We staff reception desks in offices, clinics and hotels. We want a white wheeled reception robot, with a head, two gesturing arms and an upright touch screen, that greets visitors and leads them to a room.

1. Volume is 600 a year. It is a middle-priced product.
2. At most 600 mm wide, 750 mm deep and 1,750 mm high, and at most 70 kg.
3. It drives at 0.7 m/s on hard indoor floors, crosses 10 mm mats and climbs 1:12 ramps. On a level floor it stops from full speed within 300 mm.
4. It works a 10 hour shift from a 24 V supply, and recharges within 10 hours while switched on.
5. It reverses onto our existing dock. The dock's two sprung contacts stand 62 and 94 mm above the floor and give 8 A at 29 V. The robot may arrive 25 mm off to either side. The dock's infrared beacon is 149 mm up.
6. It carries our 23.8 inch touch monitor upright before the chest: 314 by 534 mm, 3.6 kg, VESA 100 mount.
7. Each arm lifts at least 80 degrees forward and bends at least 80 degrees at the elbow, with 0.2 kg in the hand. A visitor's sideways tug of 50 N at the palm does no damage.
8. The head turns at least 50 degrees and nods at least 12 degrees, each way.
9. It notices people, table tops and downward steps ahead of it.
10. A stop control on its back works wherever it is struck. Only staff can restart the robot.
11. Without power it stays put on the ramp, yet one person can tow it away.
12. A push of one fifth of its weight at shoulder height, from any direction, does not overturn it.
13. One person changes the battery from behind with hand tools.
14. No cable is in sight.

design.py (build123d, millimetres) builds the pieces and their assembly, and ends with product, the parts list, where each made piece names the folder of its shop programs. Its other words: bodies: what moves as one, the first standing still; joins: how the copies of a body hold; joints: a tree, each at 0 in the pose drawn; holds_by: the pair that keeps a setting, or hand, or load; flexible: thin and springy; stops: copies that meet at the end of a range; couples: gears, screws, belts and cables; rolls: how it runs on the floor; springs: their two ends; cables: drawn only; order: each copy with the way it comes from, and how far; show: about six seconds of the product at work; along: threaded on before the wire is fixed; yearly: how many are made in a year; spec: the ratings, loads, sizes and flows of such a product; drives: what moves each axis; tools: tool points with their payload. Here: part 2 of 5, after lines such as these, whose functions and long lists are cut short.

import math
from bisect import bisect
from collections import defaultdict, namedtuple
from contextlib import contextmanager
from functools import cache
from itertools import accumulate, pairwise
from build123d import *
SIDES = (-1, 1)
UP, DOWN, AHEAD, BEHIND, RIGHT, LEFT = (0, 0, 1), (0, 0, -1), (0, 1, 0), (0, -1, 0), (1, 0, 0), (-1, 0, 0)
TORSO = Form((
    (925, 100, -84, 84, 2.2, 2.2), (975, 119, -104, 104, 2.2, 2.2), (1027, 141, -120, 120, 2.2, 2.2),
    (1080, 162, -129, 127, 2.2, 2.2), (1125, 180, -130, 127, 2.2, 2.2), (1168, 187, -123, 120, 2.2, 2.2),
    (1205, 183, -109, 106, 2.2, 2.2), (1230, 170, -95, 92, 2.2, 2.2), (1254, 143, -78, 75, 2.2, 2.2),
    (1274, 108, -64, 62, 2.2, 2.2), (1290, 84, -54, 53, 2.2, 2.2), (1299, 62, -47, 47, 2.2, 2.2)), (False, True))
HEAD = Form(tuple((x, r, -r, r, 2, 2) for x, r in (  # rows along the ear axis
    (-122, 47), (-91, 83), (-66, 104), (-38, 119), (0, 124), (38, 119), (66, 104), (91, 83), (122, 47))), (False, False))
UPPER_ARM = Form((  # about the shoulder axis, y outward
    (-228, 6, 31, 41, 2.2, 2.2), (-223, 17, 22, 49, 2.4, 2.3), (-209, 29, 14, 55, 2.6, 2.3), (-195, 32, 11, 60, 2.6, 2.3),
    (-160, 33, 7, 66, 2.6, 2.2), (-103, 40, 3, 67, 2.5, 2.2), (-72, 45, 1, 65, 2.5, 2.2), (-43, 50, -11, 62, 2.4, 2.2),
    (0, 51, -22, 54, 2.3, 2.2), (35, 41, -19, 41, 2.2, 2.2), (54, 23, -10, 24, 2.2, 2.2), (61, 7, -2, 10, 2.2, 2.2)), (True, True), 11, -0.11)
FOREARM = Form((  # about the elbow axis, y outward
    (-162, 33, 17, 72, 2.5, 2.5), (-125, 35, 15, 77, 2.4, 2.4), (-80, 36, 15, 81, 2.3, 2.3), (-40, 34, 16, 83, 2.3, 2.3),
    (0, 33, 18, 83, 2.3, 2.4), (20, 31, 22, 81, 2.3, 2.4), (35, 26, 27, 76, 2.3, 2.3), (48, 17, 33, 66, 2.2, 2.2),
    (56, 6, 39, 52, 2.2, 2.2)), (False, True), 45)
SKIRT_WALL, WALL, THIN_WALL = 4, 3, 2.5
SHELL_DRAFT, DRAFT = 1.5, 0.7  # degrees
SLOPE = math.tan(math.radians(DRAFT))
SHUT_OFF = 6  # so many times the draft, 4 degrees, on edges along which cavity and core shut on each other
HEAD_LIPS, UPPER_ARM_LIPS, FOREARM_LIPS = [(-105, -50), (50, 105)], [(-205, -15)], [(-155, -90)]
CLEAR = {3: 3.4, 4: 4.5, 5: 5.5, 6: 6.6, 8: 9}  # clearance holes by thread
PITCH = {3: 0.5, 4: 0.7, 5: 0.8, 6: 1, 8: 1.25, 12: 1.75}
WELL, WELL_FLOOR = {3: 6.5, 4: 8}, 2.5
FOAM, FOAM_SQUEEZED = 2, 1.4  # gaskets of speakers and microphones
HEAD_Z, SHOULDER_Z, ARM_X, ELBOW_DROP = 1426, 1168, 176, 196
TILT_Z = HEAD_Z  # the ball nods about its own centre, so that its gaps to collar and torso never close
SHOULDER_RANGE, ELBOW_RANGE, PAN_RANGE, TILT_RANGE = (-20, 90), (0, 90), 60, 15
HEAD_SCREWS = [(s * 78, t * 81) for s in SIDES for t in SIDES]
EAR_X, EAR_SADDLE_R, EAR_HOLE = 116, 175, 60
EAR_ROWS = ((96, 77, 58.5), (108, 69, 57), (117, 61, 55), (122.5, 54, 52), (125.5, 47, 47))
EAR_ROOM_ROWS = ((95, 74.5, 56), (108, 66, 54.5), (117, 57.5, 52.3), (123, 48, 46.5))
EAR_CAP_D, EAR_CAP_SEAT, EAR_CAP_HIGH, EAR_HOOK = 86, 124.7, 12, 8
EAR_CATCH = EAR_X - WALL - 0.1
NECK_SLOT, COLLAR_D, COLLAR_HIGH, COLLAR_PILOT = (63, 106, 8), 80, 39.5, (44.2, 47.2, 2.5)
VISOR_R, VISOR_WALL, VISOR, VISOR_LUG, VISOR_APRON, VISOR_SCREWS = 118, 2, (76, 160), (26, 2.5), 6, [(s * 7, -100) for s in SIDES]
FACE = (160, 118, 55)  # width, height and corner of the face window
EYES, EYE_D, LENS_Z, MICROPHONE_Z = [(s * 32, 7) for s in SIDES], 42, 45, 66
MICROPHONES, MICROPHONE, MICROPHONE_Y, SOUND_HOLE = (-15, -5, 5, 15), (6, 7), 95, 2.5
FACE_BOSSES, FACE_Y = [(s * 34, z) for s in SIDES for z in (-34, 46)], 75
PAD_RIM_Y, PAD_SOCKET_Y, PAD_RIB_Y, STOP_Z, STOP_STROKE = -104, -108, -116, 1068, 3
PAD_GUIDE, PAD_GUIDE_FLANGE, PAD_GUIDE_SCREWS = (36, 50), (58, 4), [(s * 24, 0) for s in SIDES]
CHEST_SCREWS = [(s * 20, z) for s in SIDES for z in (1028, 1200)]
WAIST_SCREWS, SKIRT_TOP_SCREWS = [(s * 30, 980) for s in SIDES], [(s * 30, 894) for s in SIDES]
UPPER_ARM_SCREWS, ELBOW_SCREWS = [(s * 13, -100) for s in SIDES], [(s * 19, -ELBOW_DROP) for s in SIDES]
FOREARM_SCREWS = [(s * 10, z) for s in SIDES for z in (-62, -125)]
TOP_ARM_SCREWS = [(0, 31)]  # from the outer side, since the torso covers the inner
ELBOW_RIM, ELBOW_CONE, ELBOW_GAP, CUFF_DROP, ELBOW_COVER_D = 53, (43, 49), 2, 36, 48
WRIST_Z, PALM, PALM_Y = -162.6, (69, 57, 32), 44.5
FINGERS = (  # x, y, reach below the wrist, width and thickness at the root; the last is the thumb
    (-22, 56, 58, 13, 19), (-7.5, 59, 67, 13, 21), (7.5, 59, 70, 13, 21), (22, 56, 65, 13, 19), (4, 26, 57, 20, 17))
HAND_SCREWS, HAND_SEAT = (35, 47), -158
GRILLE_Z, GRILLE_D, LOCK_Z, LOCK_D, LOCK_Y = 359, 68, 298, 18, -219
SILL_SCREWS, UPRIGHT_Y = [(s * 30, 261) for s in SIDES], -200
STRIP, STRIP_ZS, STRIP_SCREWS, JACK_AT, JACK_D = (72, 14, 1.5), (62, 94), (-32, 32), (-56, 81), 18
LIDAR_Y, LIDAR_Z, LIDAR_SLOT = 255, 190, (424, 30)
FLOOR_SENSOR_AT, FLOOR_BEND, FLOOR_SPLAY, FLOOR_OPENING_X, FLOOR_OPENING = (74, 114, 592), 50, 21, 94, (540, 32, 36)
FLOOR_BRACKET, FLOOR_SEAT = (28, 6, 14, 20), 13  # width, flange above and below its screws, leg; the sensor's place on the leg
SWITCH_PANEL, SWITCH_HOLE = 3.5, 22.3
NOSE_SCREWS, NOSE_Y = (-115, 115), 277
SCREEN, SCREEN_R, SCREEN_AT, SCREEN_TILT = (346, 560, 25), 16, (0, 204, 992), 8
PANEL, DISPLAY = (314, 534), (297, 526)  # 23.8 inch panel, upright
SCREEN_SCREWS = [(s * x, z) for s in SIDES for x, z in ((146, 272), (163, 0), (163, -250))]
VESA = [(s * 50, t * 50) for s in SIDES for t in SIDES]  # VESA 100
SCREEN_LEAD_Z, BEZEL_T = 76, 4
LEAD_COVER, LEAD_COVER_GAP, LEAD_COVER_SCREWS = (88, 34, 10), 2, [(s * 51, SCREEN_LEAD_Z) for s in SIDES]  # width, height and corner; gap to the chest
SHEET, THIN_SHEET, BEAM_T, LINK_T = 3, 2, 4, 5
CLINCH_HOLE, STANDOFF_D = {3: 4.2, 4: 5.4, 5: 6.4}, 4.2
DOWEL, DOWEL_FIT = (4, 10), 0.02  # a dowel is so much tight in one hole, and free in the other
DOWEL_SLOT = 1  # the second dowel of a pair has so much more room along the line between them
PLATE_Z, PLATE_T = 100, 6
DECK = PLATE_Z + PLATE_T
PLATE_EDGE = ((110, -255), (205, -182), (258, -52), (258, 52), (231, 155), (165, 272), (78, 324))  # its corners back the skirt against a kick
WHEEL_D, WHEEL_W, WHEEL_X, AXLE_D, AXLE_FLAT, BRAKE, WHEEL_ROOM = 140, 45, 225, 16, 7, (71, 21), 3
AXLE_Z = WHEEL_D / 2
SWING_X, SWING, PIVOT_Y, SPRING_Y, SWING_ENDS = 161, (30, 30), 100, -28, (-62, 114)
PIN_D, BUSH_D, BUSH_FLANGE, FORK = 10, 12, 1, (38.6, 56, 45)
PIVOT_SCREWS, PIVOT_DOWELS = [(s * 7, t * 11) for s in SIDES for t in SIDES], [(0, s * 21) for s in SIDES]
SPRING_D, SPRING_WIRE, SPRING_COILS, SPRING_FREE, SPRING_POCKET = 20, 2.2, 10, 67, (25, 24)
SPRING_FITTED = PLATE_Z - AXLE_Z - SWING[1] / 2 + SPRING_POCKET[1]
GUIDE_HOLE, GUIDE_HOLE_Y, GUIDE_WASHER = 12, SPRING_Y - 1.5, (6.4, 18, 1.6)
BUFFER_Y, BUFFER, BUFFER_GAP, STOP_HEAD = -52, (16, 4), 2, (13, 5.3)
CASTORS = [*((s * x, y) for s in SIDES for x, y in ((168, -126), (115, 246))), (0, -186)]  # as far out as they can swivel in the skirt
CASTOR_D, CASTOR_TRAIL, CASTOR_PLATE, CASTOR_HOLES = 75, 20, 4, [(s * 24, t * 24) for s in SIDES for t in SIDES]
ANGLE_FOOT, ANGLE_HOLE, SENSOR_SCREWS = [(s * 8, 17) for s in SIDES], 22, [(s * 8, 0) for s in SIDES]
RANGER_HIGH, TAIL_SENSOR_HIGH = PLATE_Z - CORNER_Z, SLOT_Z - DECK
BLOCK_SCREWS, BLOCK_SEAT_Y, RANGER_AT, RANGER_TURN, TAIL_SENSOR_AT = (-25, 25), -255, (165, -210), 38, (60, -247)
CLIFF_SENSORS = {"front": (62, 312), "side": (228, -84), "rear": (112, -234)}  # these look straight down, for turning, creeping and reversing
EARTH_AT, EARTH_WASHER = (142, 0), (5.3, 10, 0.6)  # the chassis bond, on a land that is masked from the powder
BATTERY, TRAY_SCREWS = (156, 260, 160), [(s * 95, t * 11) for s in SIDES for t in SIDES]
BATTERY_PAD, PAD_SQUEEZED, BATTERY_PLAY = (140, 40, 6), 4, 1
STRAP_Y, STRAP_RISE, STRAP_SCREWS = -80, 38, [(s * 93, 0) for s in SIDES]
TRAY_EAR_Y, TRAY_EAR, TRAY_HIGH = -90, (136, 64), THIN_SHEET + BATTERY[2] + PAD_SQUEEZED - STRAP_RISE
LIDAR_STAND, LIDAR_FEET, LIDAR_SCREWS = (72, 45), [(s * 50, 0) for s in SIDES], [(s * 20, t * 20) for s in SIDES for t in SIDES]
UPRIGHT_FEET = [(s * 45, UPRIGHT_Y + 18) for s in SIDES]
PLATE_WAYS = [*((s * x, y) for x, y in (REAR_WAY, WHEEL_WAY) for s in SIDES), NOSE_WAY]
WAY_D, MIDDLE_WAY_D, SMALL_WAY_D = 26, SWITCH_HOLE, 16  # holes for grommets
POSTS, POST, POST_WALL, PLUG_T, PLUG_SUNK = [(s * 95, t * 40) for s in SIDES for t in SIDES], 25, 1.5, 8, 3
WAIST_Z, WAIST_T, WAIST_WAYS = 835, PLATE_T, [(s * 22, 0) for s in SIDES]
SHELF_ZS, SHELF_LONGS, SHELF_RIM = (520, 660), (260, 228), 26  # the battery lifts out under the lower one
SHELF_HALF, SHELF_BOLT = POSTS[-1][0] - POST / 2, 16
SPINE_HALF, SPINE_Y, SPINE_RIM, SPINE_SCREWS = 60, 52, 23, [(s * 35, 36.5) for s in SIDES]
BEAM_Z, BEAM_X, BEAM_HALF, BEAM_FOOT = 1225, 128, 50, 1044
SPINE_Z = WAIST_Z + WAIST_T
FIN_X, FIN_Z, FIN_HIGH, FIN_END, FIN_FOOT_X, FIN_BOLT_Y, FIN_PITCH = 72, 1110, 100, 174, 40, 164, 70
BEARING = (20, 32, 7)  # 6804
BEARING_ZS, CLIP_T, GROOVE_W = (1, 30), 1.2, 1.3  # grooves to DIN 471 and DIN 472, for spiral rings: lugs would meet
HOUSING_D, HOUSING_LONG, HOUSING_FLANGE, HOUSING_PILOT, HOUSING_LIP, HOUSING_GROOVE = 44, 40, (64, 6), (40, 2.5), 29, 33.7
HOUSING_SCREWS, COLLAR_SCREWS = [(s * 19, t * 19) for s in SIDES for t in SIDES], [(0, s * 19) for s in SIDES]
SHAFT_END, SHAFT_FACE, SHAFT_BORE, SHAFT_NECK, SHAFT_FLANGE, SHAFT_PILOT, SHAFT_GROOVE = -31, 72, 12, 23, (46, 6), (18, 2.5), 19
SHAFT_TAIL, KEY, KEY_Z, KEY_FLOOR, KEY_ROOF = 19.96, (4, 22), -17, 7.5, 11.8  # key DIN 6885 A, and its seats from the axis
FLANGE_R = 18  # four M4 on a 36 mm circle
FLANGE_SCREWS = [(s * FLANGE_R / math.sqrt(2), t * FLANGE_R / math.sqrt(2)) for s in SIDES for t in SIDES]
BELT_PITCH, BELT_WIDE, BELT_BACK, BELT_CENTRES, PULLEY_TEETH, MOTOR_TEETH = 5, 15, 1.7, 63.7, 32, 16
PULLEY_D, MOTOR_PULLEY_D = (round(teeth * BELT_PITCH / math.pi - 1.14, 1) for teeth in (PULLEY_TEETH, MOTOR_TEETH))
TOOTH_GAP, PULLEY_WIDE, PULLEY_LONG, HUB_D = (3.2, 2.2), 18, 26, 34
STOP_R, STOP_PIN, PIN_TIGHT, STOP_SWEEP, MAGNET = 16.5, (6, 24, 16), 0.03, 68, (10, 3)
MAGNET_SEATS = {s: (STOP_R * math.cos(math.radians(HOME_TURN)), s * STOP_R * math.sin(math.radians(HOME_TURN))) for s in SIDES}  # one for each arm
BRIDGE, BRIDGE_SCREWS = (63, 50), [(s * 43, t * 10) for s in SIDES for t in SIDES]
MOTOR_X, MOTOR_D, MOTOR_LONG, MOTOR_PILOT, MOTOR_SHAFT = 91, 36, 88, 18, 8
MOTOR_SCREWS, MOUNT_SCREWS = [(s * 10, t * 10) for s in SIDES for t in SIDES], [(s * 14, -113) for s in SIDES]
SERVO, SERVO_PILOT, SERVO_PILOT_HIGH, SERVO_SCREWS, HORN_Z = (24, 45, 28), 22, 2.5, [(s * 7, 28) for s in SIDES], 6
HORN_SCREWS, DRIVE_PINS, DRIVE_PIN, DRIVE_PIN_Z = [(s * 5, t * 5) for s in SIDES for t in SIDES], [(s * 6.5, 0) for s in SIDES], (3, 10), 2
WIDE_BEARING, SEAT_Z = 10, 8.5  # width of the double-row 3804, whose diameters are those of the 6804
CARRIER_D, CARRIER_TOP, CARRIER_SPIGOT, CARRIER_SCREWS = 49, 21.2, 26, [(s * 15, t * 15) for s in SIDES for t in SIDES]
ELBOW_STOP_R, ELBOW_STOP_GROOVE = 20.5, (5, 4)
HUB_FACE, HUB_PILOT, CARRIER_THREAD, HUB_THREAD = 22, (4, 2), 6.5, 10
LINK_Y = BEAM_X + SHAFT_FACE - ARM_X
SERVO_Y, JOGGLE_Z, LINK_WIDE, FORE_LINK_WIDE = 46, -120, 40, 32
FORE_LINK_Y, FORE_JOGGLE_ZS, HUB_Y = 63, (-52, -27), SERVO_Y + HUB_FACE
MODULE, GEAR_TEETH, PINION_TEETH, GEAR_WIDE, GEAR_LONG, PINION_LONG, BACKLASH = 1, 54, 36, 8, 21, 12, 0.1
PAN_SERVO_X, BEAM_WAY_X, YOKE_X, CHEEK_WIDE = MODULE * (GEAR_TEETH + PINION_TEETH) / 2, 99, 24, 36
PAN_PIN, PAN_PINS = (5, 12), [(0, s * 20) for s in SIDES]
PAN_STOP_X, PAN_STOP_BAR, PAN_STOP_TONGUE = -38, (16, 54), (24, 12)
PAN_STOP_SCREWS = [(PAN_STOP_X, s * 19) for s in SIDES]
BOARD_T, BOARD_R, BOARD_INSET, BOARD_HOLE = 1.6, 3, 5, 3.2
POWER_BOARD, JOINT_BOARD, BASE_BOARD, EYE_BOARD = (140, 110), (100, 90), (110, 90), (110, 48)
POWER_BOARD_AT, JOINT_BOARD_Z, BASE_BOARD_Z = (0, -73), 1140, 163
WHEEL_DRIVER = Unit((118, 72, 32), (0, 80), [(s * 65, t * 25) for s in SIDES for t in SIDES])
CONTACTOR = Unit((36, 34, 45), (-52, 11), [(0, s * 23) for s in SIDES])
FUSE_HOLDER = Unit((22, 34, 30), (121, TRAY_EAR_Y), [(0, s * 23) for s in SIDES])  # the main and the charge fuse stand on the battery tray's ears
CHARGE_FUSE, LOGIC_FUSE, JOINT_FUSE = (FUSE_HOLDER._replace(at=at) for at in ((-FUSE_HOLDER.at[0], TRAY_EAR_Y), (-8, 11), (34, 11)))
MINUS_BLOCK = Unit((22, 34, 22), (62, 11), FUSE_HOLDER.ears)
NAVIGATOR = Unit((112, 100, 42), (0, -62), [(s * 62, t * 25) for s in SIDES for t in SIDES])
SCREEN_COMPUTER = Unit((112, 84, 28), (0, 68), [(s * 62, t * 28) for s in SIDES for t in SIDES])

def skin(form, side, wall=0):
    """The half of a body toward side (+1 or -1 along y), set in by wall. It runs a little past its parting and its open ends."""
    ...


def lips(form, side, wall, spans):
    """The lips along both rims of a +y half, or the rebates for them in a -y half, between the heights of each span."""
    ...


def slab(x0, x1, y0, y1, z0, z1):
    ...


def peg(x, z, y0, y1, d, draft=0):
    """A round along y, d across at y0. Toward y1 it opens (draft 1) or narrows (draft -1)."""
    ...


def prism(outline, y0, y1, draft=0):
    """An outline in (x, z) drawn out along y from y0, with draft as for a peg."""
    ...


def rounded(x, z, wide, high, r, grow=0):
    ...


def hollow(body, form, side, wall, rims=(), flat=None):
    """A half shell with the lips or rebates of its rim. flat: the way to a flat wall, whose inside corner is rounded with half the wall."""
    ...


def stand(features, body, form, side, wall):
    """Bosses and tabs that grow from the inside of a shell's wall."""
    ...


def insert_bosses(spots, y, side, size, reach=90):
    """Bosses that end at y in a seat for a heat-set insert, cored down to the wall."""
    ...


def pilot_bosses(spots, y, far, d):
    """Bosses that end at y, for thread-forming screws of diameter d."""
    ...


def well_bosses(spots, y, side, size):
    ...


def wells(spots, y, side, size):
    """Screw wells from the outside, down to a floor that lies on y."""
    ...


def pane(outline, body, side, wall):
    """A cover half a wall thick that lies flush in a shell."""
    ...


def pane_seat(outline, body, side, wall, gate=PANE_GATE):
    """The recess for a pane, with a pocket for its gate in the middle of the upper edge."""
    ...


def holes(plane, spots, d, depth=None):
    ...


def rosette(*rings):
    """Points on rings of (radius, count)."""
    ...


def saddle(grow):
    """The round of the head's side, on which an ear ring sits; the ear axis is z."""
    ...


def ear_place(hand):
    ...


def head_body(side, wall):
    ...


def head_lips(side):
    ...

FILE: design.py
def head_notches():
    """Openings for the neck and for the ear rings' hooks"""
    wide, long, r = NECK_SLOT
    with BuildSketch(mode=Mode.PRIVATE) as slot:  # its sides open toward the parting
        Polygon(*both_sides([(wide / 2, -long / 2), (wide / 2 + SHUT_OFF * SLOPE * long / 2, 0), (wide / 2, long / 2)]), align=None)
        fillet(slot.vertices().filter_by(lambda corner: abs(corner.Y) > r), r)
    return [prism(slot.sketch, -160, -100).rotate(Axis.X, 90),
            *(ear_place(hand) * Solid.make_cylinder(EAR_HOLE / 2, 50, Plane.XY.offset(EAR_X - 10)) for hand in SIDES)]


def face_outline(grow):
    return prism(rounded(0, 0, *FACE, grow), 50, 140)


@cache
def make_head_rear():
    with BuildPart() as shell:
        hollow(head_body, HEAD, -1, WALL, head_lips(-1))
        stand(well_bosses(HEAD_SCREWS, 0, -1, 3), head_body, HEAD, -1, WALL)
        add([*wells(HEAD_SCREWS, 0, -1, 3), *head_notches()], mode=Mode.SUBTRACT)
    return shell.part


@cache
def make_head_front():
    with BuildPart() as shell:
        hollow(head_body, HEAD, 1, WALL, head_lips(1))
        stand([*insert_bosses(HEAD_SCREWS, 0, 1, 3), *insert_bosses(FACE_BOSSES, FACE_Y, 1, 4),
               *(peg(x, MICROPHONE_Z, MICROPHONE_Y + FOAM_SQUEEZED, 120, MICROPHONE[0], 1) for x in MICROPHONES)], head_body, HEAD, 1, WALL)
        pane_seat(face_outline, head_body, 1, WALL)
        add([*head_notches(), *(peg(x, z, 80, 140, EYE_D) for x, z in EYES), peg(0, LENS_Z, 80, 140, 14),
             *(peg(x, MICROPHONE_Z, 80, 140, SOUND_HOLE) for x in MICROPHONES)], mode=Mode.SUBTRACT)
    return shell.part


@cache
def make_face_window():
    with BuildPart() as window:
        pane(face_outline, head_body, 1, WALL)
    return window.part


@cache
def make_neck_visor():
    """A piece of a sphere on the yoke, 3 mm inside the head: it closes the neck slot at every tilt"""
    cheek, (wide, thick) = YOKE_X + LINK_T, VISOR_LUG
    with BuildPart() as visor:
        block(*VISOR, -VISOR_R, 0, r=8)
        Sphere(VISOR_R - VISOR_WALL, rotation=(0, -90, 0), mode=Mode.SUBTRACT)
        block(thick, wide, -VISOR_R, VISOR_SCREWS[0][1] + 6, [(s * (cheek + thick / 2), 0) for s in SIDES])
        Sphere(VISOR_R, rotation=(0, -90, 0), mode=Mode.INTERSECT)
        block(2 * YOKE_X, CHEEK_WIDE + 4, -VISOR_R - VISOR_APRON, VISOR_APRON - VISOR_R)  # aprons before and behind the leads
        block(2 * cheek, CHEEK_WIDE + 1, -VISOR_R - VISOR_APRON, 0, mode=Mode.SUBTRACT)
        holes(Plane.YZ, VISOR_SCREWS, CLEAR[3])
    return visor.part


def ear_body(rows):
    return Solid.make_loft([Wire([Edge.make_ellipse(long + 0.01, high, Plane.XY.offset(z))]) for z, long, high in rows])


def ear_windows():
    """Windows over the hooks' barbs, under the cap. Their floors slope the barbs by 45 degrees, so that a ring pulls off with 40 N"""
    low = EAR_CATCH - 2
    with BuildPart() as windows:
        with BuildSketch(Plane.XY.offset(low)), GridLocations(0, EAR_HOLE + 3.2, 1, 2):
            Rectangle(EAR_HOOK + 1, 4)
        extrude(amount=EAR_ROWS[-1][0] - low, taper=-SHUT_OFF * DRAFT)
        turned((0, low), (EAR_HOLE + 4, low), (EAR_HOLE - 4, EAR_CATCH + 2), (0, EAR_CATCH + 2), mode=Mode.SUBTRACT)
    return windows.solids()


@cache
def make_ear_ring():
    back, tip, floor = EAR_HOLE / 2 - 0.4, EAR_CATCH - 3.6, EAR_ROOM_ROWS[-1][0]
    with BuildPart() as ring:
        add(ear_body(EAR_ROWS))
        add([ear_body(EAR_ROOM_ROWS), saddle(0.05)], mode=Mode.SUBTRACT)
        with BuildSketch(Plane.XY.offset(EAR_CAP_SEAT)):
            Circle(EAR_CAP_D / 2 + 0.2)
            Circle(2, mode=Mode.SUBTRACT)  # the gate's pip, under the cap
        extrude(amount=2, mode=Mode.SUBTRACT)
        with BuildSketch(Plane.YZ):  # two snap hooks
            Polygon((back - 2.4, floor), (back - 1.3, tip), (back - 0.2, tip), (back + 0.9, EAR_CATCH - 1.2), (back + 0.9, floor), align=None)
            mirror(about=Plane.YZ)
        extrude(amount=EAR_HOOK / 2, both=True)
        add(ear_windows(), mode=Mode.SUBTRACT)
    return ring.part


def ear_cap_body(wall):
    r, crown = EAR_CAP_D / 2 - wall, EAR_CAP_HIGH - wall
    with BuildPart() as dome:
        with BuildSketch(Plane.XZ):
            with BuildLine():
                Polyline((0, crown), (0, -wall), (r, -wall), (r - 0.1, 3 - 0.7 * wall))
                TangentArc((0, crown), (r - 0.1, 3 - 0.7 * wall), tangent=(1, 0))
            make_face()
        revolve()
    return dome.part


@cache
def make_ear_cap():
    with BuildPart() as cap:
        add(ear_cap_body(0))
        add(ear_cap_body(2), mode=Mode.SUBTRACT)
    return cap.part


# ---------------------------------------------------------------- arms: both sides share their shells

@cache
def upper_arm_body(side, wall):
    body = skin(UPPER_ARM, side, wall)
    return body if side > 0 else body.split(Plane((0, wall, 0), z_dir=AHEAD))


def elbow_dish(grow):
    """The room in which the forearm's ear turns, about the elbow axis."""
    floor, (near, far) = ELBOW_RIM - grow, ELBOW_CONE
    return Solid.make_cone(near + grow, near + grow + 2 * (far - near), 36, Plane((0, floor, 0), x_dir=DOWN, z_dir=AHEAD))


def elbow_openings():
    """The upper arm's dish for the forearm's ear, and under it the room for the link's end"""
    return [elbow_dish(ELBOW_GAP).translate((0, 0, -ELBOW_DROP)), peg(0, -ELBOW_DROP, SERVO_Y - 5, 90, CARRIER_D + 1, SHUT_OFF)]


def inner_arm_wells():
    return [*wells(UPPER_ARM_SCREWS, LINK_Y, -1, 3), *wells(ELBOW_SCREWS, SERVO_Y, -1, 3)]


def outer_arm_wells():
    return wells(TOP_ARM_SCREWS, LINK_Y + LINK_T, 1, 3)


@cache
def make_upper_arm_inner():
    with BuildPart() as shell:
        hollow(upper_arm_body, UPPER_ARM, -1, THIN_WALL, lips(UPPER_ARM, -1, THIN_WALL, UPPER_ARM_LIPS), BEHIND)
        stand([*well_bosses(UPPER_ARM_SCREWS, LINK_Y, -1, 3), *well_bosses(ELBOW_SCREWS, SERVO_Y, -1, 3), *insert_bosses(TOP_ARM_SCREWS, LINK_Y, -1, 3)],
              upper_arm_body, UPPER_ARM, -1, THIN_WALL)
        add([*inner_arm_wells(), peg(0, 0, -5, 8, SHAFT_NECK + 2)], mode=Mode.SUBTRACT)
    return shell.part


@cache
def make_upper_arm_outer():
    with BuildPart() as shell:
        hollow(upper_arm_body, UPPER_ARM, 1, THIN_WALL, lips(UPPER_ARM, 1, THIN_WALL, UPPER_ARM_LIPS))
        stand([*insert_bosses(UPPER_ARM_SCREWS, LINK_Y + LINK_T, 1, 3), *well_bosses(TOP_ARM_SCREWS, LINK_Y + LINK_T, 1, 3)],
              upper_arm_body, UPPER_ARM, 1, THIN_WALL)
        for opening in (*elbow_openings(), *outer_arm_wells()):
            add(opening, mode=Mode.SUBTRACT)
    return shell.part


def forearm_body(side, wall):
    return skin(FOREARM, side, wall)


def cuff():
    """What the forearm gives up to the upper arm's end: all above its cuff but the ear."""
    with BuildPart() as room:
        with BuildSketch(Plane.YZ) as side:
            Polygon((0, -CUFF_DROP), (ELBOW_RIM, -CUFF_DROP), (ELBOW_RIM, 100), (0, 100), align=None)
            fillet(side.vertices().group_by(Axis.X)[-1].sort_by(Axis.Y)[0], 13)
        extrude(amount=80, both=True)
        add(prism(rounded(0, 60, 140, 60, 2), 80, 30, SHUT_OFF).cut(elbow_dish(0)))
    return room.part


def elbow_outline(grow):
    return peg(0, 0, 60, 100, ELBOW_COVER_D + 2 * grow)


@cache
def make_forearm_inner():
    with BuildPart() as shell:
        hollow(forearm_body, FOREARM, -1, THIN_WALL, lips(FOREARM, -1, THIN_WALL, FOREARM_LIPS))
        add(cuff(), mode=Mode.SUBTRACT)
        stand(well_bosses(FOREARM_SCREWS, FORE_LINK_Y, -1, 3), forearm_body, FOREARM, -1, THIN_WALL)
        add(wells(FOREARM_SCREWS, FORE_LINK_Y, -1, 3), mode=Mode.SUBTRACT)
    return shell.part


@cache
def make_forearm_outer():
    with BuildPart() as shell:
        hollow(forearm_body, FOREARM, 1, THIN_WALL, lips(FOREARM, 1, THIN_WALL, FOREARM_LIPS))
        add(cuff(), mode=Mode.SUBTRACT)
        stand(insert_bosses(FOREARM_SCREWS, FORE_LINK_Y + LINK_T, 1, 3), forearm_body, FOREARM, 1, THIN_WALL)
        pane_seat(elbow_outline, forearm_body, 1, THIN_WALL)
        add(elbow_outline(-4), mode=Mode.SUBTRACT)
    return shell.part


@cache
def make_elbow_cover():
    with BuildPart() as cover:
        pane(elbow_outline, forearm_body, 1, THIN_WALL)
    return cover.part


@cache
def hand_body(wall):
    wide, thick, long = PALM
    with BuildPart() as hand:
        with BuildSketch(Plane((0, PALM_Y, WRIST_Z + wall), x_dir=RIGHT, z_dir=DOWN)):
            RectangleRounded(wide - 2 * wall, thick - 2 * wall, 22 - wall)
        extrude(amount=long, taper=SHELL_DRAFT)
        fillet(hand.faces().sort_by(Axis.Z)[0].edges(), 11 - wall)
        for x, y, reach, across, through in FINGERS:
            knuckle, tip = WRIST_Z - 16, WRIST_Z - reach + wall
            rows = ((knuckle, 1), ((knuckle + tip) / 2, 0.88), (tip + 8, 0.68), (tip + 2.5, 0.5), (tip, 0.3))
            add(Solid.make_loft([Wire([Edge.make_ellipse(f * (across / 2 - wall), f * (through / 2 - wall), Plane((x, y, z)))]) for z, f in rows]))
    return hand.part


@cache
def make_left_hand():
    with BuildPart() as hand:
        add(hand_body(0))
        add(hand_body(THIN_WALL), mode=Mode.SUBTRACT)
        reach = HAND_SEAT - WRIST_Z + PALM[2] - THIN_WALL
        add([boss.rotate(Axis.X, -90) for boss in insert_bosses([(0, y) for y in HAND_SCREWS], -HAND_SEAT, 1, 3, reach)])
    return hand.part


@cache
def make_right_hand():
    with BuildPart() as hand:
        add(make_left_hand())
        mirror(about=Plane.YZ, mode=Mode.REPLACE)
    return hand.part


# ---------------------------------------------------------------- screen, about the middle of its back

def screen_body(wall):
    wide, high, deep = SCREEN
    with BuildPart() as tray:
        with BuildSketch(Plane.XZ.offset(-deep - wall)):
            RectangleRounded(wide - 2 * wall, high - 2 * wall, SCREEN_R - wall)
        extrude(amount=deep, taper=1)
        fillet(tray.faces().sort_by(Axis.Y)[0].edges(), 4 - wall)
    return tray.part


@cache
def make_screen_case():
    with BuildPart() as case:
        add(screen_body(0))
        add(screen_body(WALL), mode=Mode.SUBTRACT)
        holes(Plane.XZ, SCREEN_SCREWS, CLEAR[3])
        holes(Plane.XZ, VESA, CLEAR[4])
        holes(Plane.XZ, [(0, SCREEN_LEAD_Z)], WAY_D)
        with BuildSketch(Plane.XZ):  # vents
            with GridLocations(12, 400, 11, 2):
                SlotOverall(36, 3, rotation=90)
        extrude(amount=-WALL, mode=Mode.SUBTRACT)
    return case.part


@cache
def make_screen_bezel():
    wide, high, deep = SCREEN
    with BuildPart() as bezel:
        with BuildSketch(Plane.XZ.offset(-deep)):
            RectangleRounded(wide, high, SCREEN_R)
            RectangleRounded(*DISPLAY, 2, mode=Mode.SUBTRACT)
        extrude(amount=-BEZEL_T)
        chamfer(bezel.faces().sort_by(Axis.Y)[-1].edges(), 1.2)
        add(pilot_bosses(SCREEN_SCREWS, WALL, deep, 2.9))
    return bezel.part


# ---------------------------------------------------------------- sheet and turned features

def folded(plane, points, t, span, r=None):
    """A folded sheet whose one face runs through points, with the metal on their left, between two distances from the plane."""
    face, r = [Vector(p) for p in points], r or t
    ways = [(b - a).normalized() for a, b in pairwise(face)]
    lefts = [Vector(-way.Y, way.X) for way in ways]
    back = [p + (a + b) * (t / (1 + a.dot(b))) for p, a, b in zip(face, [lefts[0], *lefts], [*lefts, lefts[-1]])]
    with BuildSketch(mode=Mode.PRIVATE) as section:
        Polygon(*face, *back[::-1], align=None)
        for p, q, a, b in zip(face[1:], back[1:], ways, ways[1:]):
            for corner, radius in zip((q, p) if a.cross(b).Z > 0 else (p, q), (r, r + t)):
                fillet(section.vertices().sort_by_distance(corner)[0], radius)
    extrude(plane.offset(span[0]) * section.sketch, amount=span[1] - span[0], dir=plane.z_dir)


def trim(plane, points, r):
    """Trims the part to an outline with rounded corners."""
    with BuildSketch(plane, mode=Mode.PRIVATE) as outline:
        Polygon(*points, align=None)
        fillet(outline.vertices(), r)
    extrude(outline.sketch, amount=400, both=True, mode=Mode.INTERSECT)


def both_sides(points):
    return [*points, *((-x, y) for x, y in reversed(points))]


def chamfered(profile):
    """The corners of a profile of (diameter, z), where a third number chamfers that corner."""
    corners, out = [Vector(p[0] / 2, p[1]) for p in profile], []
    for k, (p, corner) in enumerate(zip(profile, corners)):
        near = corners[k - 1], corners[(k + 1) % len(corners)]
        out += [corner + (other - corner).normalized() * p[2] for other in near] if len(p) > 2 else [corner]
    return [(2 * v.X, v.Y) for v in out]

def turned(*profile, mode=Mode.ADD):
    """A profile of (diameter, z) revolved about z."""
    with BuildSketch(Plane.XZ, mode=Mode.PRIVATE) as section:
        Polygon(*((d / 2, z) for d, z in chamfered(profile)), align=None)
    revolve(section.sketch, Axis.Z, mode=mode)


def block(wide, long, z0, z1, at=((0, 0),), r=0, mode=Mode.ADD):
    """Upright blocks, with rounded corners if r is given."""
    with BuildSketch(Plane.XY.offset(z0), mode=Mode.PRIVATE) as plan, Locations(*at):
        RectangleRounded(wide, long, r) if r else Rectangle(wide, long)
    extrude(plan.sketch, amount=z1 - z0, mode=mode)


def rounds(d, z0, z1, at=((0, 0),), mode=Mode.ADD):
    with BuildSketch(Plane.XY.offset(z0), mode=Mode.PRIVATE) as plan, Locations(*at):
        Circle(d / 2)
    extrude(plan.sketch, amount=z1 - z0, mode=mode)


def blind_threads(plane, spots, d, deep):
    """Tapped holes, with their core holes four pitches deeper."""
    holes(plane, spots, d, deep)
    holes(plane, spots, d - PITCH[d], deep + 4 * PITCH[d])


def about(centre, spots):
    return [(centre[0] + u, centre[1] + v) for u, v in spots]


def board_holes(size):
    return [(s * (size[0] / 2 - BOARD_INSET), t * (size[1] / 2 - BOARD_INSET)) for s in SIDES for t in SIDES]


# ---------------------------------------------------------------- chassis

def under_plate(x, y, turn):
    return Pos(x, y, PLATE_Z) * Rot(0, 0, turn) * Rot(0, 180, 0)


NOSE_BRACKETS = [Pos(x, NOSE_Y, DECK) * Rot(0, 0, 180) for x in NOSE_SCREWS]
BLOCK_BRACKETS = [under_plate(x, BLOCK_SEAT_Y, 0) for x in BLOCK_SCREWS]
RANGER_BRACKETS = [under_plate(s * RANGER_AT[0], RANGER_AT[1], s * RANGER_TURN) for s in SIDES]
TAIL_BRACKETS = [Pos(s * TAIL_SENSOR_AT[0], TAIL_SENSOR_AT[1], DECK) for s in SIDES]
PIVOT_BRACKETS = [under_plate(s * SWING_X, PIVOT_Y, 90 - 90 * s) for s in SIDES]
BRACKET_SCREWS = [place * Pos(x, y, SHEET) for places, spots in ((NOSE_BRACKETS + BLOCK_BRACKETS + RANGER_BRACKETS + TAIL_BRACKETS, ANGLE_FOOT), (PIVOT_BRACKETS, PIVOT_SCREWS))
                  for place in places for x, y in spots]
PLATE_DOWELS = [spot for s in SIDES for spot in about((s * SWING_X, PIVOT_Y), PIVOT_DOWELS)]
CLIFF_SCREWS = [spot for x, y in CLIFF_SENSORS.values() for s in SIDES for spot in about((s * x, y), SENSOR_SCREWS)]


@cache
def make_base_plate():
    with BuildPart() as plate:
        with BuildSketch() as plan:
            Polygon(*both_sides(PLATE_EDGE), align=None)
            fillet(plan.vertices(), 60)
            with GridLocations(2 * WHEEL_X, 0, 2, 1):
                RectangleRounded(WHEEL_W + 2 * (BRAKE[1] + WHEEL_ROOM), WHEEL_D, 6, mode=Mode.SUBTRACT)
            fillet([v for v in plan.vertices() if abs(v.X) > WHEEL_X and abs(abs(v.Y) - WHEEL_D / 2) < 0.01], 3)
        extrude(amount=PLATE_T)
        holes(Plane.XY, POSTS, CLEAR[8])
        holes(Plane.XY, PLATE_WAYS, WAY_D)
        holes(Plane.XY, CLIFF_SCREWS, CLEAR[3])
        holes(Plane.XY, PLATE_DOWELS, DOWEL[0] - DOWEL_FIT)
        holes(Plane.XY, [*(p for c in CASTORS for p in about(c, CASTOR_HOLES)), *((s * SWING_X, SPRING_Y) for s in SIDES)], 6)
        holes(Plane.XY, [(s * SWING_X, BUFFER_Y) for s in SIDES], 8)
        holes(Plane.XY, [EARTH_AT, *TRAY_SCREWS, *UPRIGHT_FEET, *about((0, LIDAR_Y), LIDAR_FEET), *((p.position.X, p.position.Y) for p in BRACKET_SCREWS)], 5)
    return plate.part


@cache
def make_angle_bracket():  # carries the front skirt, the charging block or a range sensor
    half, high = 16, RANGER_HIGH + 7
    with BuildPart() as bracket:
        folded(Plane.YZ, [(0, high), (0, 0), (26, 0)], SHEET, (-half, half))
        trim(Plane.XZ, both_sides([(half, -10), (half, high)]), 5)
        holes(Plane.XY, ANGLE_FOOT, CLEAR[5])
        holes(Plane.XZ, [(0, ANGLE_HOLE)], CLEAR[4])
        holes(Plane.XZ, about((0, RANGER_HIGH), SENSOR_SCREWS) + about((0, TAIL_SENSOR_HIGH), SENSOR_SCREWS), CLEAR[3])
    return bracket.part


FLOOR_LEG = Plane((0, -FLOOR_BRACKET[2], 0)).rotated((180 - FLOOR_BEND, 0, 0))  # y down the leg, z along the beam


@cache
def make_floor_bracket():  # aims a floor sensor; z rearward from the skirt's bosses
    wide, above, below, leg = FLOOR_BRACKET
    with BuildPart() as bracket:
        folded(Plane.YZ, [tuple(FLOOR_LEG.from_local_coords((0, leg)))[1:], (-below, 0), (above, 0)], THIN_SHEET, (-wide / 2, wide / 2))
        holes(Plane.XY, SENSOR_SCREWS, CLEAR[3])
        holes(FLOOR_LEG, about((0, FLOOR_SEAT), SENSOR_SCREWS), CLEAR[3], 2 * THIN_SHEET)
    return bracket.part


PIN_MOUTH = PIN_D + 1


@cache
def make_pivot_bracket(slotted=True):  # one fork, dowelled to the plate and reamed through both legs
    wide, long, high = FORK
    with BuildPart() as bracket:
        folded(Plane.XZ, both_sides([(-wide / 2, high), (-wide / 2, 0)]), SHEET, (-long / 2, long / 2))
        trim(Plane.YZ, both_sides([(long / 2, -20), (long / 2, 18), (12, high)]), 8)
        holes(Plane.XY, PIVOT_SCREWS, CLEAR[5])
        holes(Plane.XY, PIVOT_DOWELS, DOWEL[0] + DOWEL_FIT)
        if slotted:  # the round hole places the fork, and the slot only turns it square
            with BuildSketch(), Locations(PIVOT_DOWELS[1]):
                SlotCenterToCenter(DOWEL_SLOT, DOWEL[0] + DOWEL_FIT, rotation=90)
            extrude(amount=SHEET, mode=Mode.SUBTRACT)
        with Locations(Plane((wide / 2, 0, PLATE_Z - AXLE_Z), z_dir=RIGHT)):
            CounterSinkHole(PIN_D / 2, PIN_MOUTH / 2, wide, counter_sink_angle=90)
    return bracket.part


@cache
def make_swing_arm():  # about the wheel's axle
    (wide, high), (tail, nose) = SWING, SWING_ENDS
    with BuildPart() as arm:
        block(wide, nose - tail, -high / 2, high / 2, [(0, (nose + tail) / 2)])
        for y, d in ((0, AXLE_D), (PIVOT_Y, BUSH_D)):
            with Locations(*(Plane((s * wide / 2, y, 0), z_dir=(s, 0, 0)) for s in SIDES)):
                CounterSinkHole(d / 2, d / 2 + 0.5, wide / 2, counter_sink_angle=90)
        holes(Plane.XY.offset(high / 2), [(0, SPRING_Y)], *SPRING_POCKET)
        holes(Plane.XY, [(0, GUIDE_HOLE_Y)], GUIDE_HOLE)
        holes(Plane.XY.offset(high / 2), [(0, 0)], 6, high / 2)
    return arm.part


PIN_GRIP, PIN_GROOVE = FORK[0] + 0.5, (8, 1.1)  # groove for DIN 6799 8
PIN_PROFILE = ((0, -PIN_GRIP - 4), (PIN_D - 0.06, -PIN_GRIP - 4, 0.8), (PIN_D - 0.06, 0), (15, 0), (15, 3), (0, 3))


@cache
def make_pivot_pin():
    with BuildPart() as pin:
        turned(*PIN_PROFILE)
        with Locations((0, 0, -PIN_GRIP - PIN_GROOVE[1])):
            add(ring(PIN_GROOVE[0], PIN_D + 1, PIN_GROOVE[1]), mode=Mode.SUBTRACT)
    return pin.part


@cache
def make_wheel_spring():
    return ring(SPRING_D - 2 * SPRING_WIRE, SPRING_D, SPRING_FITTED)


@cache
def make_battery_tray():  # the pack drops in between its rims and ears
    (side, end), (reach, long) = (size / 2 + BATTERY_PLAY + THIN_SHEET for size in BATTERY[:2]), TRAY_EAR
    floor, rim, top = side - 7, 30, TRAY_HIGH - THIN_SHEET
    with BuildPart() as tray:
        folded(Plane.YZ, both_sides([(-end, rim), (-end, 0)]), THIN_SHEET, (-floor, floor))
        folded(Plane.XZ, both_sides([(-reach, top), (-side, top), (-side, 0)]), THIN_SHEET, (-TRAY_EAR_Y - long / 2, -TRAY_EAR_Y + long / 2))
        folded(Plane.XZ, both_sides([(-side, rim), (-side, 0)]), THIN_SHEET, (TRAY_EAR_Y - rim / 2, TRAY_EAR_Y + rim / 2))
        block(2 * TRAY_SCREWS[-1][0] + 20, 44, 0, THIN_SHEET, r=4)
        holes(Plane.XY, TRAY_SCREWS, CLEAR[5])
        holes(Plane.XY, about((0, STRAP_Y), STRAP_SCREWS), CLINCH_HOLE[5])
        holes(Plane.XY, [spot for unit in (FUSE_HOLDER, CHARGE_FUSE) for spot in about(unit.at, unit.ears)], 3)
    return tray.part


def hat(wide, high, feet, long, t=THIN_SHEET, screw=5):
    """A hat section, wide and high outside, with holes in its feet."""
    half, foot = wide / 2 - t, feet[-1][0] + 2 * screw
    folded(Plane.XZ, both_sides([(-foot, 0), (-half, 0), (-half, high - t)]), t, (-long / 2, long / 2))
    holes(Plane.XY, feet, CLEAR[screw])


@cache
def make_battery_strap():
    with BuildPart() as strap:
        hat(BATTERY[0] + 2 * (BATTERY_PLAY + THIN_SHEET), STRAP_RISE + THIN_SHEET, STRAP_SCREWS, BATTERY_PAD[1], screw=6)
    return strap.part


@cache
def make_lidar_stand():
    with BuildPart() as bridge:
        hat(*LIDAR_STAND, LIDAR_FEET, 56)
        holes(Plane.XY, LIDAR_SCREWS, CLEAR[3])
    return bridge.part


@cache
def make_rear_upright():  # carries the base board and the rear skirt, and ends below the hatch's sill
    high, wall = SILL_SCREWS[0][1] + 12 - DECK, Plane.XZ.shift_origin((0, 0, -DECK))
    with BuildPart() as upright:
        folded(Plane.YZ, [(0, high), (0, 0), (28, 0)], SHEET, (-58, 58))
        trim(Plane.XZ, both_sides([(58, -20), (58, 110), (42, high)]), 8)
        holes(Plane.XY, about((0, -UPRIGHT_Y), UPRIGHT_FEET), CLEAR[5])
        holes(wall, SILL_SCREWS, CLEAR[4])
        holes(wall, about((0, BASE_BOARD_Z), board_holes(BASE_BOARD)), STANDOFF_D)
    return upright.part


@cache
def make_lock_tab():  # carries the lock's nut, and comes off with the sill's screws to clear the battery's way
    screws = about((0, -LOCK_Z), SILL_SCREWS)
    x, z = screws[1]
    with BuildPart() as tab:
        with BuildSketch() as outline:
            Polygon(*both_sides([(x + 11, z - 11), (x + 11, z + 9), (12, 12)]), align=None)
            fillet(outline.vertices(), 6)
        extrude(amount=SHEET)
        holes(Plane.XY, screws, CLINCH_HOLE[4])
        holes(Plane.XY, [(0, 0)], CLINCH_HOLE[5])
    return tab.part


@cache
def make_contact_strip():
    with BuildPart() as strip:
        block(*STRIP[:2], 0, STRIP[2], r=1.5)
        holes(Plane.XY, [(x, 0) for x in STRIP_SCREWS], 3)
    return strip.part


# ---------------------------------------------------------------- frame

@cache
def make_post():
    with BuildPart() as post:
        block(POST, POST, 0, WAIST_Z - DECK, r=2 * POST_WALL)
        block(POST - 2 * POST_WALL, POST - 2 * POST_WALL, 0, WAIST_Z - DECK, r=POST_WALL, mode=Mode.SUBTRACT)
        bolts = [(0, z - SHELF_BOLT - DECK) for z in SHELF_ZS]
        holes(Plane.YZ, bolts, CLEAR[4])
        holes(Plane.YZ.offset(POST / 2), bolts, WELL[4], POST / 2)  # the screw's head passes the outer wall
    return post.part


@cache
def make_post_plug():
    side = POST - 2 * POST_WALL - 0.3
    with BuildPart() as plug:
        block(side, side, 0, PLUG_T, r=2)
        Hole(4)
    return plug.part


def shelf(long, *units):
    half = SHELF_HALF - 0.05
    folded(Plane.XZ, both_sides([(half, -SHELF_RIM), (half, 0)]), SHEET, (-long / 2, long / 2))
    holes(Plane.YZ, [(y, -SHELF_BOLT) for _, y in POSTS[:2]], CLINCH_HOLE[4])
    holes(Plane.XY, [spot for unit in units for spot in about(unit.at, unit.ears)], 3)


@cache
def make_power_shelf():
    with BuildPart() as part:
        shelf(SHELF_LONGS[0], WHEEL_DRIVER, CONTACTOR, LOGIC_FUSE, JOINT_FUSE, MINUS_BLOCK)
        holes(Plane.XY, about(POWER_BOARD_AT, board_holes(POWER_BOARD)), STANDOFF_D)
    return part.part


@cache
def make_computer_shelf():
    with BuildPart() as part:
        shelf(SHELF_LONGS[1], NAVIGATOR, SCREEN_COMPUTER)
    return part.part


@cache
def make_waist_plate():
    with BuildPart() as plate:
        block(2 * POSTS[-1][0] + POST + 5, 2 * POSTS[-1][1] + POST + 9, 0, WAIST_T, r=10)
        holes(Plane.XY, POSTS, CLEAR[8])
        holes(Plane.XY, [(x, s * y) for x, y in SPINE_SCREWS for s in SIDES], CLEAR[5])
        holes(Plane.XY, WAIST_WAYS, WAY_D)
    return plate.part


FIN_SCREWS = [(s * FIN_FOOT_X, FIN_Z + t * FIN_PITCH / 2) for s in SIDES for t in SIDES]


@cache
def make_spine():  # front and rear halves are alike
    high, rim, web = BEAM_Z - BEAM_T - SPINE_Z, SPINE_Y - SPINE_RIM, Plane.XZ.shift_origin((0, 0, -SPINE_Z))
    relief = 2 * SHEET + 2
    with BuildPart() as spine:
        folded(Plane.XY, both_sides([(SPINE_HALF, rim), (SPINE_HALF, SPINE_Y)]), SHEET, (relief, high - relief))
        folded(Plane.YZ, [(rim, 0), (SPINE_Y, 0), (SPINE_Y, high), (rim, high)], SHEET, (relief - SPINE_HALF, SPINE_HALF - relief))
        holes(Plane.XY, SPINE_SCREWS, CLINCH_HOLE[5])
        holes(web, FIN_SCREWS, CLINCH_HOLE[5])
        holes(web, CHEST_SCREWS + WAIST_SCREWS + SKIRT_TOP_SCREWS + about((0, STOP_Z), PAD_GUIDE_SCREWS), CLINCH_HOLE[4])
        holes(web, about((0, JOINT_BOARD_Z), board_holes(JOINT_BOARD)), STANDOFF_D)
        holes(web, [(0, STOP_Z)], SWITCH_HOLE)  # for the stop switch; in front the screen's lead passes here
    return spine.part


def servo_seat(plane, pilot=SERVO_PILOT):
    holes(plane, [(0, 0)], pilot + 0.2, 2 * SHEET)
    holes(plane, SERVO_SCREWS, CLEAR[3], 2 * SHEET)


PAN_SERVO = Plane((PAN_SERVO_X, 0, 0), x_dir=AHEAD, z_dir=DOWN)


@cache
def make_shoulder_beam():
    foot, axis = BEAM_FOOT - BEAM_Z, SHOULDER_Z - BEAM_Z
    with BuildPart() as beam:
        folded(Plane.XZ, both_sides([(BEAM_X, foot), (BEAM_X, 0)]), BEAM_T, (-BEAM_HALF, BEAM_HALF))
        trim(Plane.YZ, both_sides([(26, foot), (BEAM_HALF, axis - 20), (BEAM_HALF, 20)]), 8)
        for seat in (Plane.XY, Plane.YZ.shift_origin((0, 0, axis))):
            holes(seat, [(0, 0)], HOUSING_PILOT[0] + 0.2)
            holes(seat, HOUSING_SCREWS, 4)
        holes(Plane.YZ, about((0, axis), BRIDGE_SCREWS), 4)
        holes(Plane.XY, [(x, s * y) for x, y in SPINE_SCREWS for s in SIDES], CLEAR[5])
        holes(Plane.XY, [(BEAM_WAY_X, 0)], SMALL_WAY_D)
        holes(Plane.XY, PAN_STOP_SCREWS, 5)
        servo_seat(PAN_SERVO)
        with BuildSketch(Plane.YZ), Locations(*about((0, axis), MOUNT_SCREWS)):  # slots to tension the belts
            SlotCenterToCenter(4, CLEAR[4], rotation=90)
        extrude(amount=BEAM_X, both=True, mode=Mode.SUBTRACT)
    return beam.part


@cache
def make_screen_fin():
    with BuildPart() as fin:
        folded(Plane.XY, [(FIN_FOOT_X - 12, 0), (FIN_X, 0), (FIN_X, FIN_END - SPINE_Y)], SHEET, (-FIN_HIGH / 2, FIN_HIGH / 2))
        fillet(fin.edges().filter_by(Axis.X).group_by(Axis.Y)[-1], 8)
        holes(Plane.XZ, [(FIN_FOOT_X, s * FIN_PITCH / 2) for s in SIDES], CLEAR[5])
        holes(Plane.YZ, [(FIN_BOLT_Y - SPINE_Y, s * FIN_PITCH / 2) for s in SIDES], CLEAR[5])
    return fin.part


SCREEN_PLACE = Pos(SCREEN_AT) * Rot(SCREEN_TILT, 0, 0)
FIN_BOLTS = [(FIN_BOLT_Y, FIN_Z + s * FIN_PITCH / 2) for s in SIDES]


@cache
def make_screen_plate():
    half = FIN_X - SHEET - 0.05
    with BuildPart() as plate:
        folded(Plane.XY, both_sides([(half, -40), (half, 0)]), SHEET, (-62, 172))
        holes(Plane.XZ, VESA, CLEAR[4])
        holes(Plane.XZ, [(0, SCREEN_LEAD_Z)], WAY_D)
        holes(Plane.YZ, [tuple((SCREEN_PLACE.inverse() * Pos(0, y, z)).position)[1:] for y, z in FIN_BOLTS], CLINCH_HOLE[5])
        holes(Plane.XZ, LEAD_COVER_SCREWS, 3)
    return plate.part


@cache
def make_lead_cover():  # hides the monitor's lead from the chest to the leaning screen plate, with room for fingers and plug
    wide, high, r = LEAD_COVER
    with BuildPart() as cover:
        add(prism(rounded(0, STOP_Z, wide, high, r), 110, 200))
        add(SCREEN_PLACE * prism(rounded(0, SCREEN_LEAD_Z, 2 * LEAD_COVER_SCREWS[1][0] + 14, 14, 4), 0, -2 * SHEET))
        add([prism(rounded(0, STOP_Z, wide, high, r, -THIN_WALL), 100, 210), skin(TORSO, 1, 0).translate((0, LEAD_COVER_GAP, 0)),
             SCREEN_PLACE * slab(-70, 70, -SHEET, 60, 0, 150), *(SCREEN_PLACE * peg(x, z, 0, -20, CLEAR[3]) for x, z in LEAD_COVER_SCREWS)], mode=Mode.SUBTRACT)
    return cover.part


# ---------------------------------------------------------------- the hollow joint of shoulders and neck

HOUSING_OUTSIDE = ((HOUSING_PILOT[0], -HOUSING_PILOT[1], 0.5), (HOUSING_PILOT[0], 0), (HOUSING_FLANGE[0], 0, 0.5), (*HOUSING_FLANGE, 0.5),
                   (HOUSING_D, HOUSING_FLANGE[1]), (HOUSING_D, HOUSING_LONG, 0.5))
SHOULDER_STEP = BEARING_ZS[1] + BEARING[2]
HOUSING_INSIDE = ((HOUSING_LIP, HOUSING_LONG), (HOUSING_LIP, SHOULDER_STEP), (BEARING[1], SHOULDER_STEP), (BEARING[1], -HOUSING_PILOT[1], 0.5))
SHAFT_OUTSIDE = ((SHAFT_TAIL, SHAFT_END, 0.8), (SHAFT_TAIL, BEARING_ZS[0] - 1), (BEARING[0], BEARING_ZS[0] - 0.5), (BEARING[0], SHOULDER_STEP), (SHAFT_NECK, SHOULDER_STEP),
                 (SHAFT_NECK, SHAFT_FACE - SHAFT_FLANGE[1], 1), (SHAFT_FLANGE[0], SHAFT_FACE - SHAFT_FLANGE[1], 0.5), (SHAFT_FLANGE[0], SHAFT_FACE, 0.5),
                 (SHAFT_PILOT[0], SHAFT_FACE), (SHAFT_PILOT[0], SHAFT_FACE + SHAFT_PILOT[1], 0.5))


def circlip_groove(d0, d1, z=BEARING_ZS[0]):
    turned((d0, z), (d1, z), (d1, z - GROOVE_W), (d0, z - GROOVE_W), mode=Mode.SUBTRACT)


@cache
def make_joint_housing():
    with BuildPart() as housing:
        turned(*HOUSING_OUTSIDE, *HOUSING_INSIDE)
        circlip_groove(BEARING[1] - 1, HOUSING_GROOVE)
        holes(Plane.XY, HOUSING_SCREWS, CLEAR[4])
        holes(Plane.XY.offset(HOUSING_LONG), COLLAR_SCREWS, 3, 7)
        holes(Plane.XY.offset(HOUSING_LONG), COLLAR_SCREWS, 2.5, 9)
    return housing.part


@cache
def make_joint_shaft():
    with BuildPart() as shaft:
        turned(*SHAFT_OUTSIDE, (SHAFT_BORE, SHAFT_FACE + SHAFT_PILOT[1], 0.8), (SHAFT_BORE, SHAFT_END, 0.8))
        circlip_groove(SHAFT_GROOVE, BEARING[0] + 1)
        add(make_key(), mode=Mode.SUBTRACT)
        holes(Plane.XY, FLANGE_SCREWS, 4)
    return shaft.part


SPACER = (HOUSING_LIP, BEARING[1] - 0.2, BEARING_ZS[1] - BEARING_ZS[0] - BEARING[2])


@cache
def make_bearing_spacer():  # between the outer rings
    return ring(*SPACER)


def hub_bore(long, screw_z):
    """The bore and keyway for a joint shaft, and the thread of the set screw that bears on the key."""
    turned((0, 0), (BEARING[0] + 1, 0), (BEARING[0], 0.5), (BEARING[0], long - 0.5), (BEARING[0] + 1, long), (0, long), mode=Mode.SUBTRACT)
    block(KEY_ROOF, KEY[0], 0, long, [(KEY_ROOF / 2, 0)], mode=Mode.SUBTRACT)
    holes(Plane.YZ.offset(HUB_D / 2), [(0, screw_z)], 5, HUB_D / 2)


@cache
def make_shoulder_pulley():
    wide, deep = TOOTH_GAP
    with BuildPart() as pulley:
        with BuildSketch():
            Circle(PULLEY_D / 2)
            with PolarLocations(PULLEY_D / 2, PULLEY_TEETH):
                SlotOverall(2 * deep, wide, mode=Mode.SUBTRACT)
        extrude(amount=PULLEY_WIDE)
        rounds(HUB_D, PULLEY_WIDE, PULLEY_LONG)
        hub_bore(PULLEY_LONG, (PULLEY_WIDE + PULLEY_LONG) / 2)
        holes(Plane.XY, [(-STOP_R, 0)], STOP_PIN[0] - PIN_TIGHT, STOP_PIN[2])
        holes(Plane.XY, MAGNET_SEATS.values(), MAGNET[0] + 0.1, MAGNET[1])
    return pulley.part


BRIDGE_HIGH = BEAM_X - BEAM_T - MOTOR_X


@cache
def make_stop_bridge():  # spans the pulley, and carries the home sensor
    with BuildPart() as bridge:
        hat(BRIDGE[0], BRIDGE_HIGH, BRIDGE_SCREWS, BRIDGE[1], SHEET, 4)
        holes(Plane.XY, [(0, 0)], SMALL_WAY_D)
        holes(Plane.XY, [(0, -STOP_R)], 5)
        with BuildSketch():  # the slot's ends stop a pushed arm near -26 and 116 degrees
            SlotArc(Edge.make_circle(STOP_R, start_angle=90 - STOP_SWEEP, end_angle=90 + STOP_SWEEP), STOP_PIN[0] + 2)
        extrude(amount=BRIDGE_HIGH, mode=Mode.SUBTRACT)
    return bridge.part


@cache
def make_motor_mount():  # x outward from the motor's face, on the shoulder axis
    step, foot, half = BRIDGE_HIGH - SHEET, BEAM_FOOT - SHOULDER_Z, 26
    with BuildPart() as mount:
        folded(Plane.XZ, [(0, half - BELT_CENTRES), (0, -93), (step, -93), (step, foot)], SHEET, (-half, half))
        fillet(mount.edges().filter_by(Axis.X).group_by(Axis.Z)[-1], half - 1)
        holes(Plane.YZ, [(0, -BELT_CENTRES)], MOTOR_PILOT + 0.2)
        holes(Plane.YZ, about((0, -BELT_CENTRES), MOTOR_SCREWS), CLEAR[3])
        holes(Plane.YZ, MOUNT_SCREWS, CLINCH_HOLE[4])
    return mount.part


def spur(teeth):
    """Involute teeth of 20 degrees, from z = 0."""
    pitch, pressure = MODULE * teeth / 2, math.radians(20)
    base, root, tip = pitch * math.cos(pressure), pitch - 1.25 * MODULE, pitch + MODULE

    def flank(r):
        lean = math.acos(min(base / r, 1))
        turn = (math.pi * MODULE / 4 + BACKLASH / 2) / pitch + math.tan(lean) - lean - math.tan(pressure) + pressure
        return r * math.cos(turn), r * math.sin(turn)

    with BuildSketch(mode=Mode.PRIVATE) as gap:
        with BuildLine():
            side = ThreePointArc(*(flank(r) for r in (root, pitch, tip + 0.1)))
            other = mirror(side, about=Plane.XZ)
            Line(side @ 0, other @ 0)
            Line(side @ 1, other @ 1)
        make_face()
    with BuildSketch(mode=Mode.PRIVATE) as wheel:
        Circle(tip)
        with PolarLocations(0, teeth):
            add(gap.sketch, mode=Mode.SUBTRACT)
    extrude(wheel.sketch, amount=GEAR_WIDE)


@cache
def make_neck_gear():
    with BuildPart() as gear:
        spur(GEAR_TEETH)
        rounds(HUB_D, GEAR_WIDE, GEAR_LONG)
        hub_bore(GEAR_LONG, (GEAR_WIDE + GEAR_LONG) / 2)
        holes(Plane.XY, PAN_PINS, PAN_PIN[0] - DOWEL_FIT)
    return gear.part


@cache
def make_pan_stop():  # the neck gear's pins meet its tongue, and stop a pushed head near 65 degrees each way
    with BuildPart() as stop:
        with BuildSketch() as outline:
            with Locations((PAN_STOP_X, 0)):
                Rectangle(*PAN_STOP_BAR)
                Rectangle(*PAN_STOP_TONGUE, align=(Align.MIN, Align.CENTER))
            fillet(outline.vertices(), 3)
        extrude(amount=LINK_T)
        holes(Plane.XY, PAN_STOP_SCREWS, CLEAR[5])
    return stop.part


@cache
def make_neck_pinion():
    with BuildPart() as pinion:
        spur(PINION_TEETH)
        rounds(SERVO_PILOT, GEAR_WIDE, PINION_LONG)
        holes(Plane.XY, [(0, 0)], HUB_PILOT[0])
        holes(Plane.XY, HORN_SCREWS, CLEAR[3])
    return pinion.part


# ---------------------------------------------------------------- the servo joint of elbows and neck tilt

# The carrier centres the servo's pilot and the bearing in bores of one chucking. The double-row bearing takes all of the link's
# side loads and moments, and the horn gives the hub only torque, through two pins.

CARRIER_SEAT, CARRIER_BORE, HUB_STEP = BEARING[1] - 0.015, SERVO_PILOT + 0.03, SEAT_Z + WIDE_BEARING  # the seat is M7
CARRIER_OUTSIDE = ((CARRIER_SPIGOT, 0.2, 0.5), (CARRIER_SPIGOT, LINK_T), (CARRIER_D, LINK_T), (CARRIER_D, CARRIER_TOP, 0.5))
CARRIER_INSIDE = ((CARRIER_SEAT, CARRIER_TOP, 0.5), (CARRIER_SEAT, SEAT_Z), (HOUSING_LIP, SEAT_Z), (HOUSING_LIP, SEAT_Z - 2), (CARRIER_BORE, SEAT_Z - 2), (CARRIER_BORE, 0.2, 0.4))


def hub_profile(shoulder):
    return (0, HORN_Z), (BEARING[0], HORN_Z, 0.4), (BEARING[0], shoulder), (SHAFT_NECK, shoulder), (SHAFT_NECK, HUB_FACE)


HUB_PROFILE = (*hub_profile(HUB_STEP), (HUB_PILOT[0], HUB_FACE), (HUB_PILOT[0], HUB_FACE + HUB_PILOT[1], 0.4), (0, HUB_FACE + HUB_PILOT[1]))
IDLER_PROFILE = (*hub_profile(SEAT_Z + BEARING[2]), (0, HUB_FACE))
DRIVE_PIN_DEEP = DRIVE_PIN_Z + DRIVE_PIN[1] + 2 - HORN_Z


@cache
def make_bearing_carrier():
    wide, deep = ELBOW_STOP_GROOVE
    with BuildPart() as carrier:
        turned(*CARRIER_OUTSIDE, *CARRIER_INSIDE)
        circlip_groove(BEARING[1] - 1, HOUSING_GROOVE, HUB_STEP + GROOVE_W)
        blind_threads(Plane((0, 0, LINK_T), z_dir=DOWN), CARRIER_SCREWS, 3, CARRIER_THREAD)
        with BuildSketch(Plane.XY.offset(CARRIER_TOP)):  # the groove's ends stop a pushed forearm
            SlotArc(Edge.make_circle(ELBOW_STOP_R, start_angle=ELBOW_RANGE[0], end_angle=ELBOW_RANGE[1]), wide)
        extrude(amount=-deep, mode=Mode.SUBTRACT)
    return carrier.part


@cache
def make_servo_hub():
    with BuildPart() as hub:
        turned(*HUB_PROFILE)
        circlip_groove(SHAFT_GROOVE, BEARING[0] + 1, SEAT_Z)
        blind_threads(Plane.XY.offset(HUB_FACE), HORN_SCREWS, 3, HUB_THREAD)
        holes(Plane((0, 0, HORN_Z), x_dir=RIGHT, z_dir=DOWN), DRIVE_PINS, DRIVE_PIN[0] - DOWEL_FIT, DRIVE_PIN_DEEP)
    return hub.part


@cache
def make_idler_hub():
    with BuildPart() as hub:
        turned(*IDLER_PROFILE)
        blind_threads(Plane.XY.offset(HUB_FACE), HORN_SCREWS, 3, HUB_THREAD)
    return hub.part


def carrier_seat(plane):
    servo_seat(plane, CARRIER_SPIGOT)
    holes(plane, CARRIER_SCREWS, CLEAR[3], 2 * SHEET)


ELBOW_SERVO = Plane((0, SERVO_Y, -ELBOW_DROP), x_dir=LEFT, z_dir=AHEAD)
YOKE_Z = BEAM_Z + SHAFT_FACE
TILT_SERVO = Plane((YOKE_X, 0, TILT_Z - YOKE_Z), x_dir=AHEAD, z_dir=RIGHT)
JOGGLE = SERVO_Y - LINK_Y
LINK_WAY = Plane((0, LINK_Y + JOGGLE / 2, JOGGLE_Z - JOGGLE / 2), z_dir=(0, 1, 1))


@cache
def make_upper_link():
    top = TOP_ARM_SCREWS[0][1] + 8
    with BuildPart() as link:
        folded(Plane.YZ, [(LINK_Y, top), (LINK_Y, JOGGLE_Z), (SERVO_Y, JOGGLE_Z - JOGGLE), (SERVO_Y, -ELBOW_DROP - CARRIER_D)], LINK_T, (-30, 30))
        with BuildSketch(Plane.XZ):
            with Locations((0, (top - ELBOW_DROP) / 2)):
                RectangleRounded(LINK_WIDE, top + ELBOW_DROP, 12)
            Circle(FLANGE_R + 7)
            Polygon(*both_sides([(LINK_WIDE / 2, UPPER_ARM_SCREWS[1][1]), (FLANGE_R + 7, 0)]), align=None)
            with Locations((0, -ELBOW_DROP)):
                Circle(CARRIER_D / 2)
        extrude(amount=-2 * SERVO_Y, mode=Mode.INTERSECT)
        holes(Plane.XZ, [(0, 0)], SHAFT_PILOT[0] + 0.2)
        holes(Plane.XZ, rosette((FLANGE_R, 4)), CLEAR[4])
        holes(Plane.XZ, UPPER_ARM_SCREWS + TOP_ARM_SCREWS, CLEAR[3])
        holes(Plane.XZ, ELBOW_SCREWS, 3)
        holes(LINK_WAY, [(0, 0)], SMALL_WAY_D, 2 * LINK_T)  # for the servo's lead
        carrier_seat(ELBOW_SERVO)
    return link.part
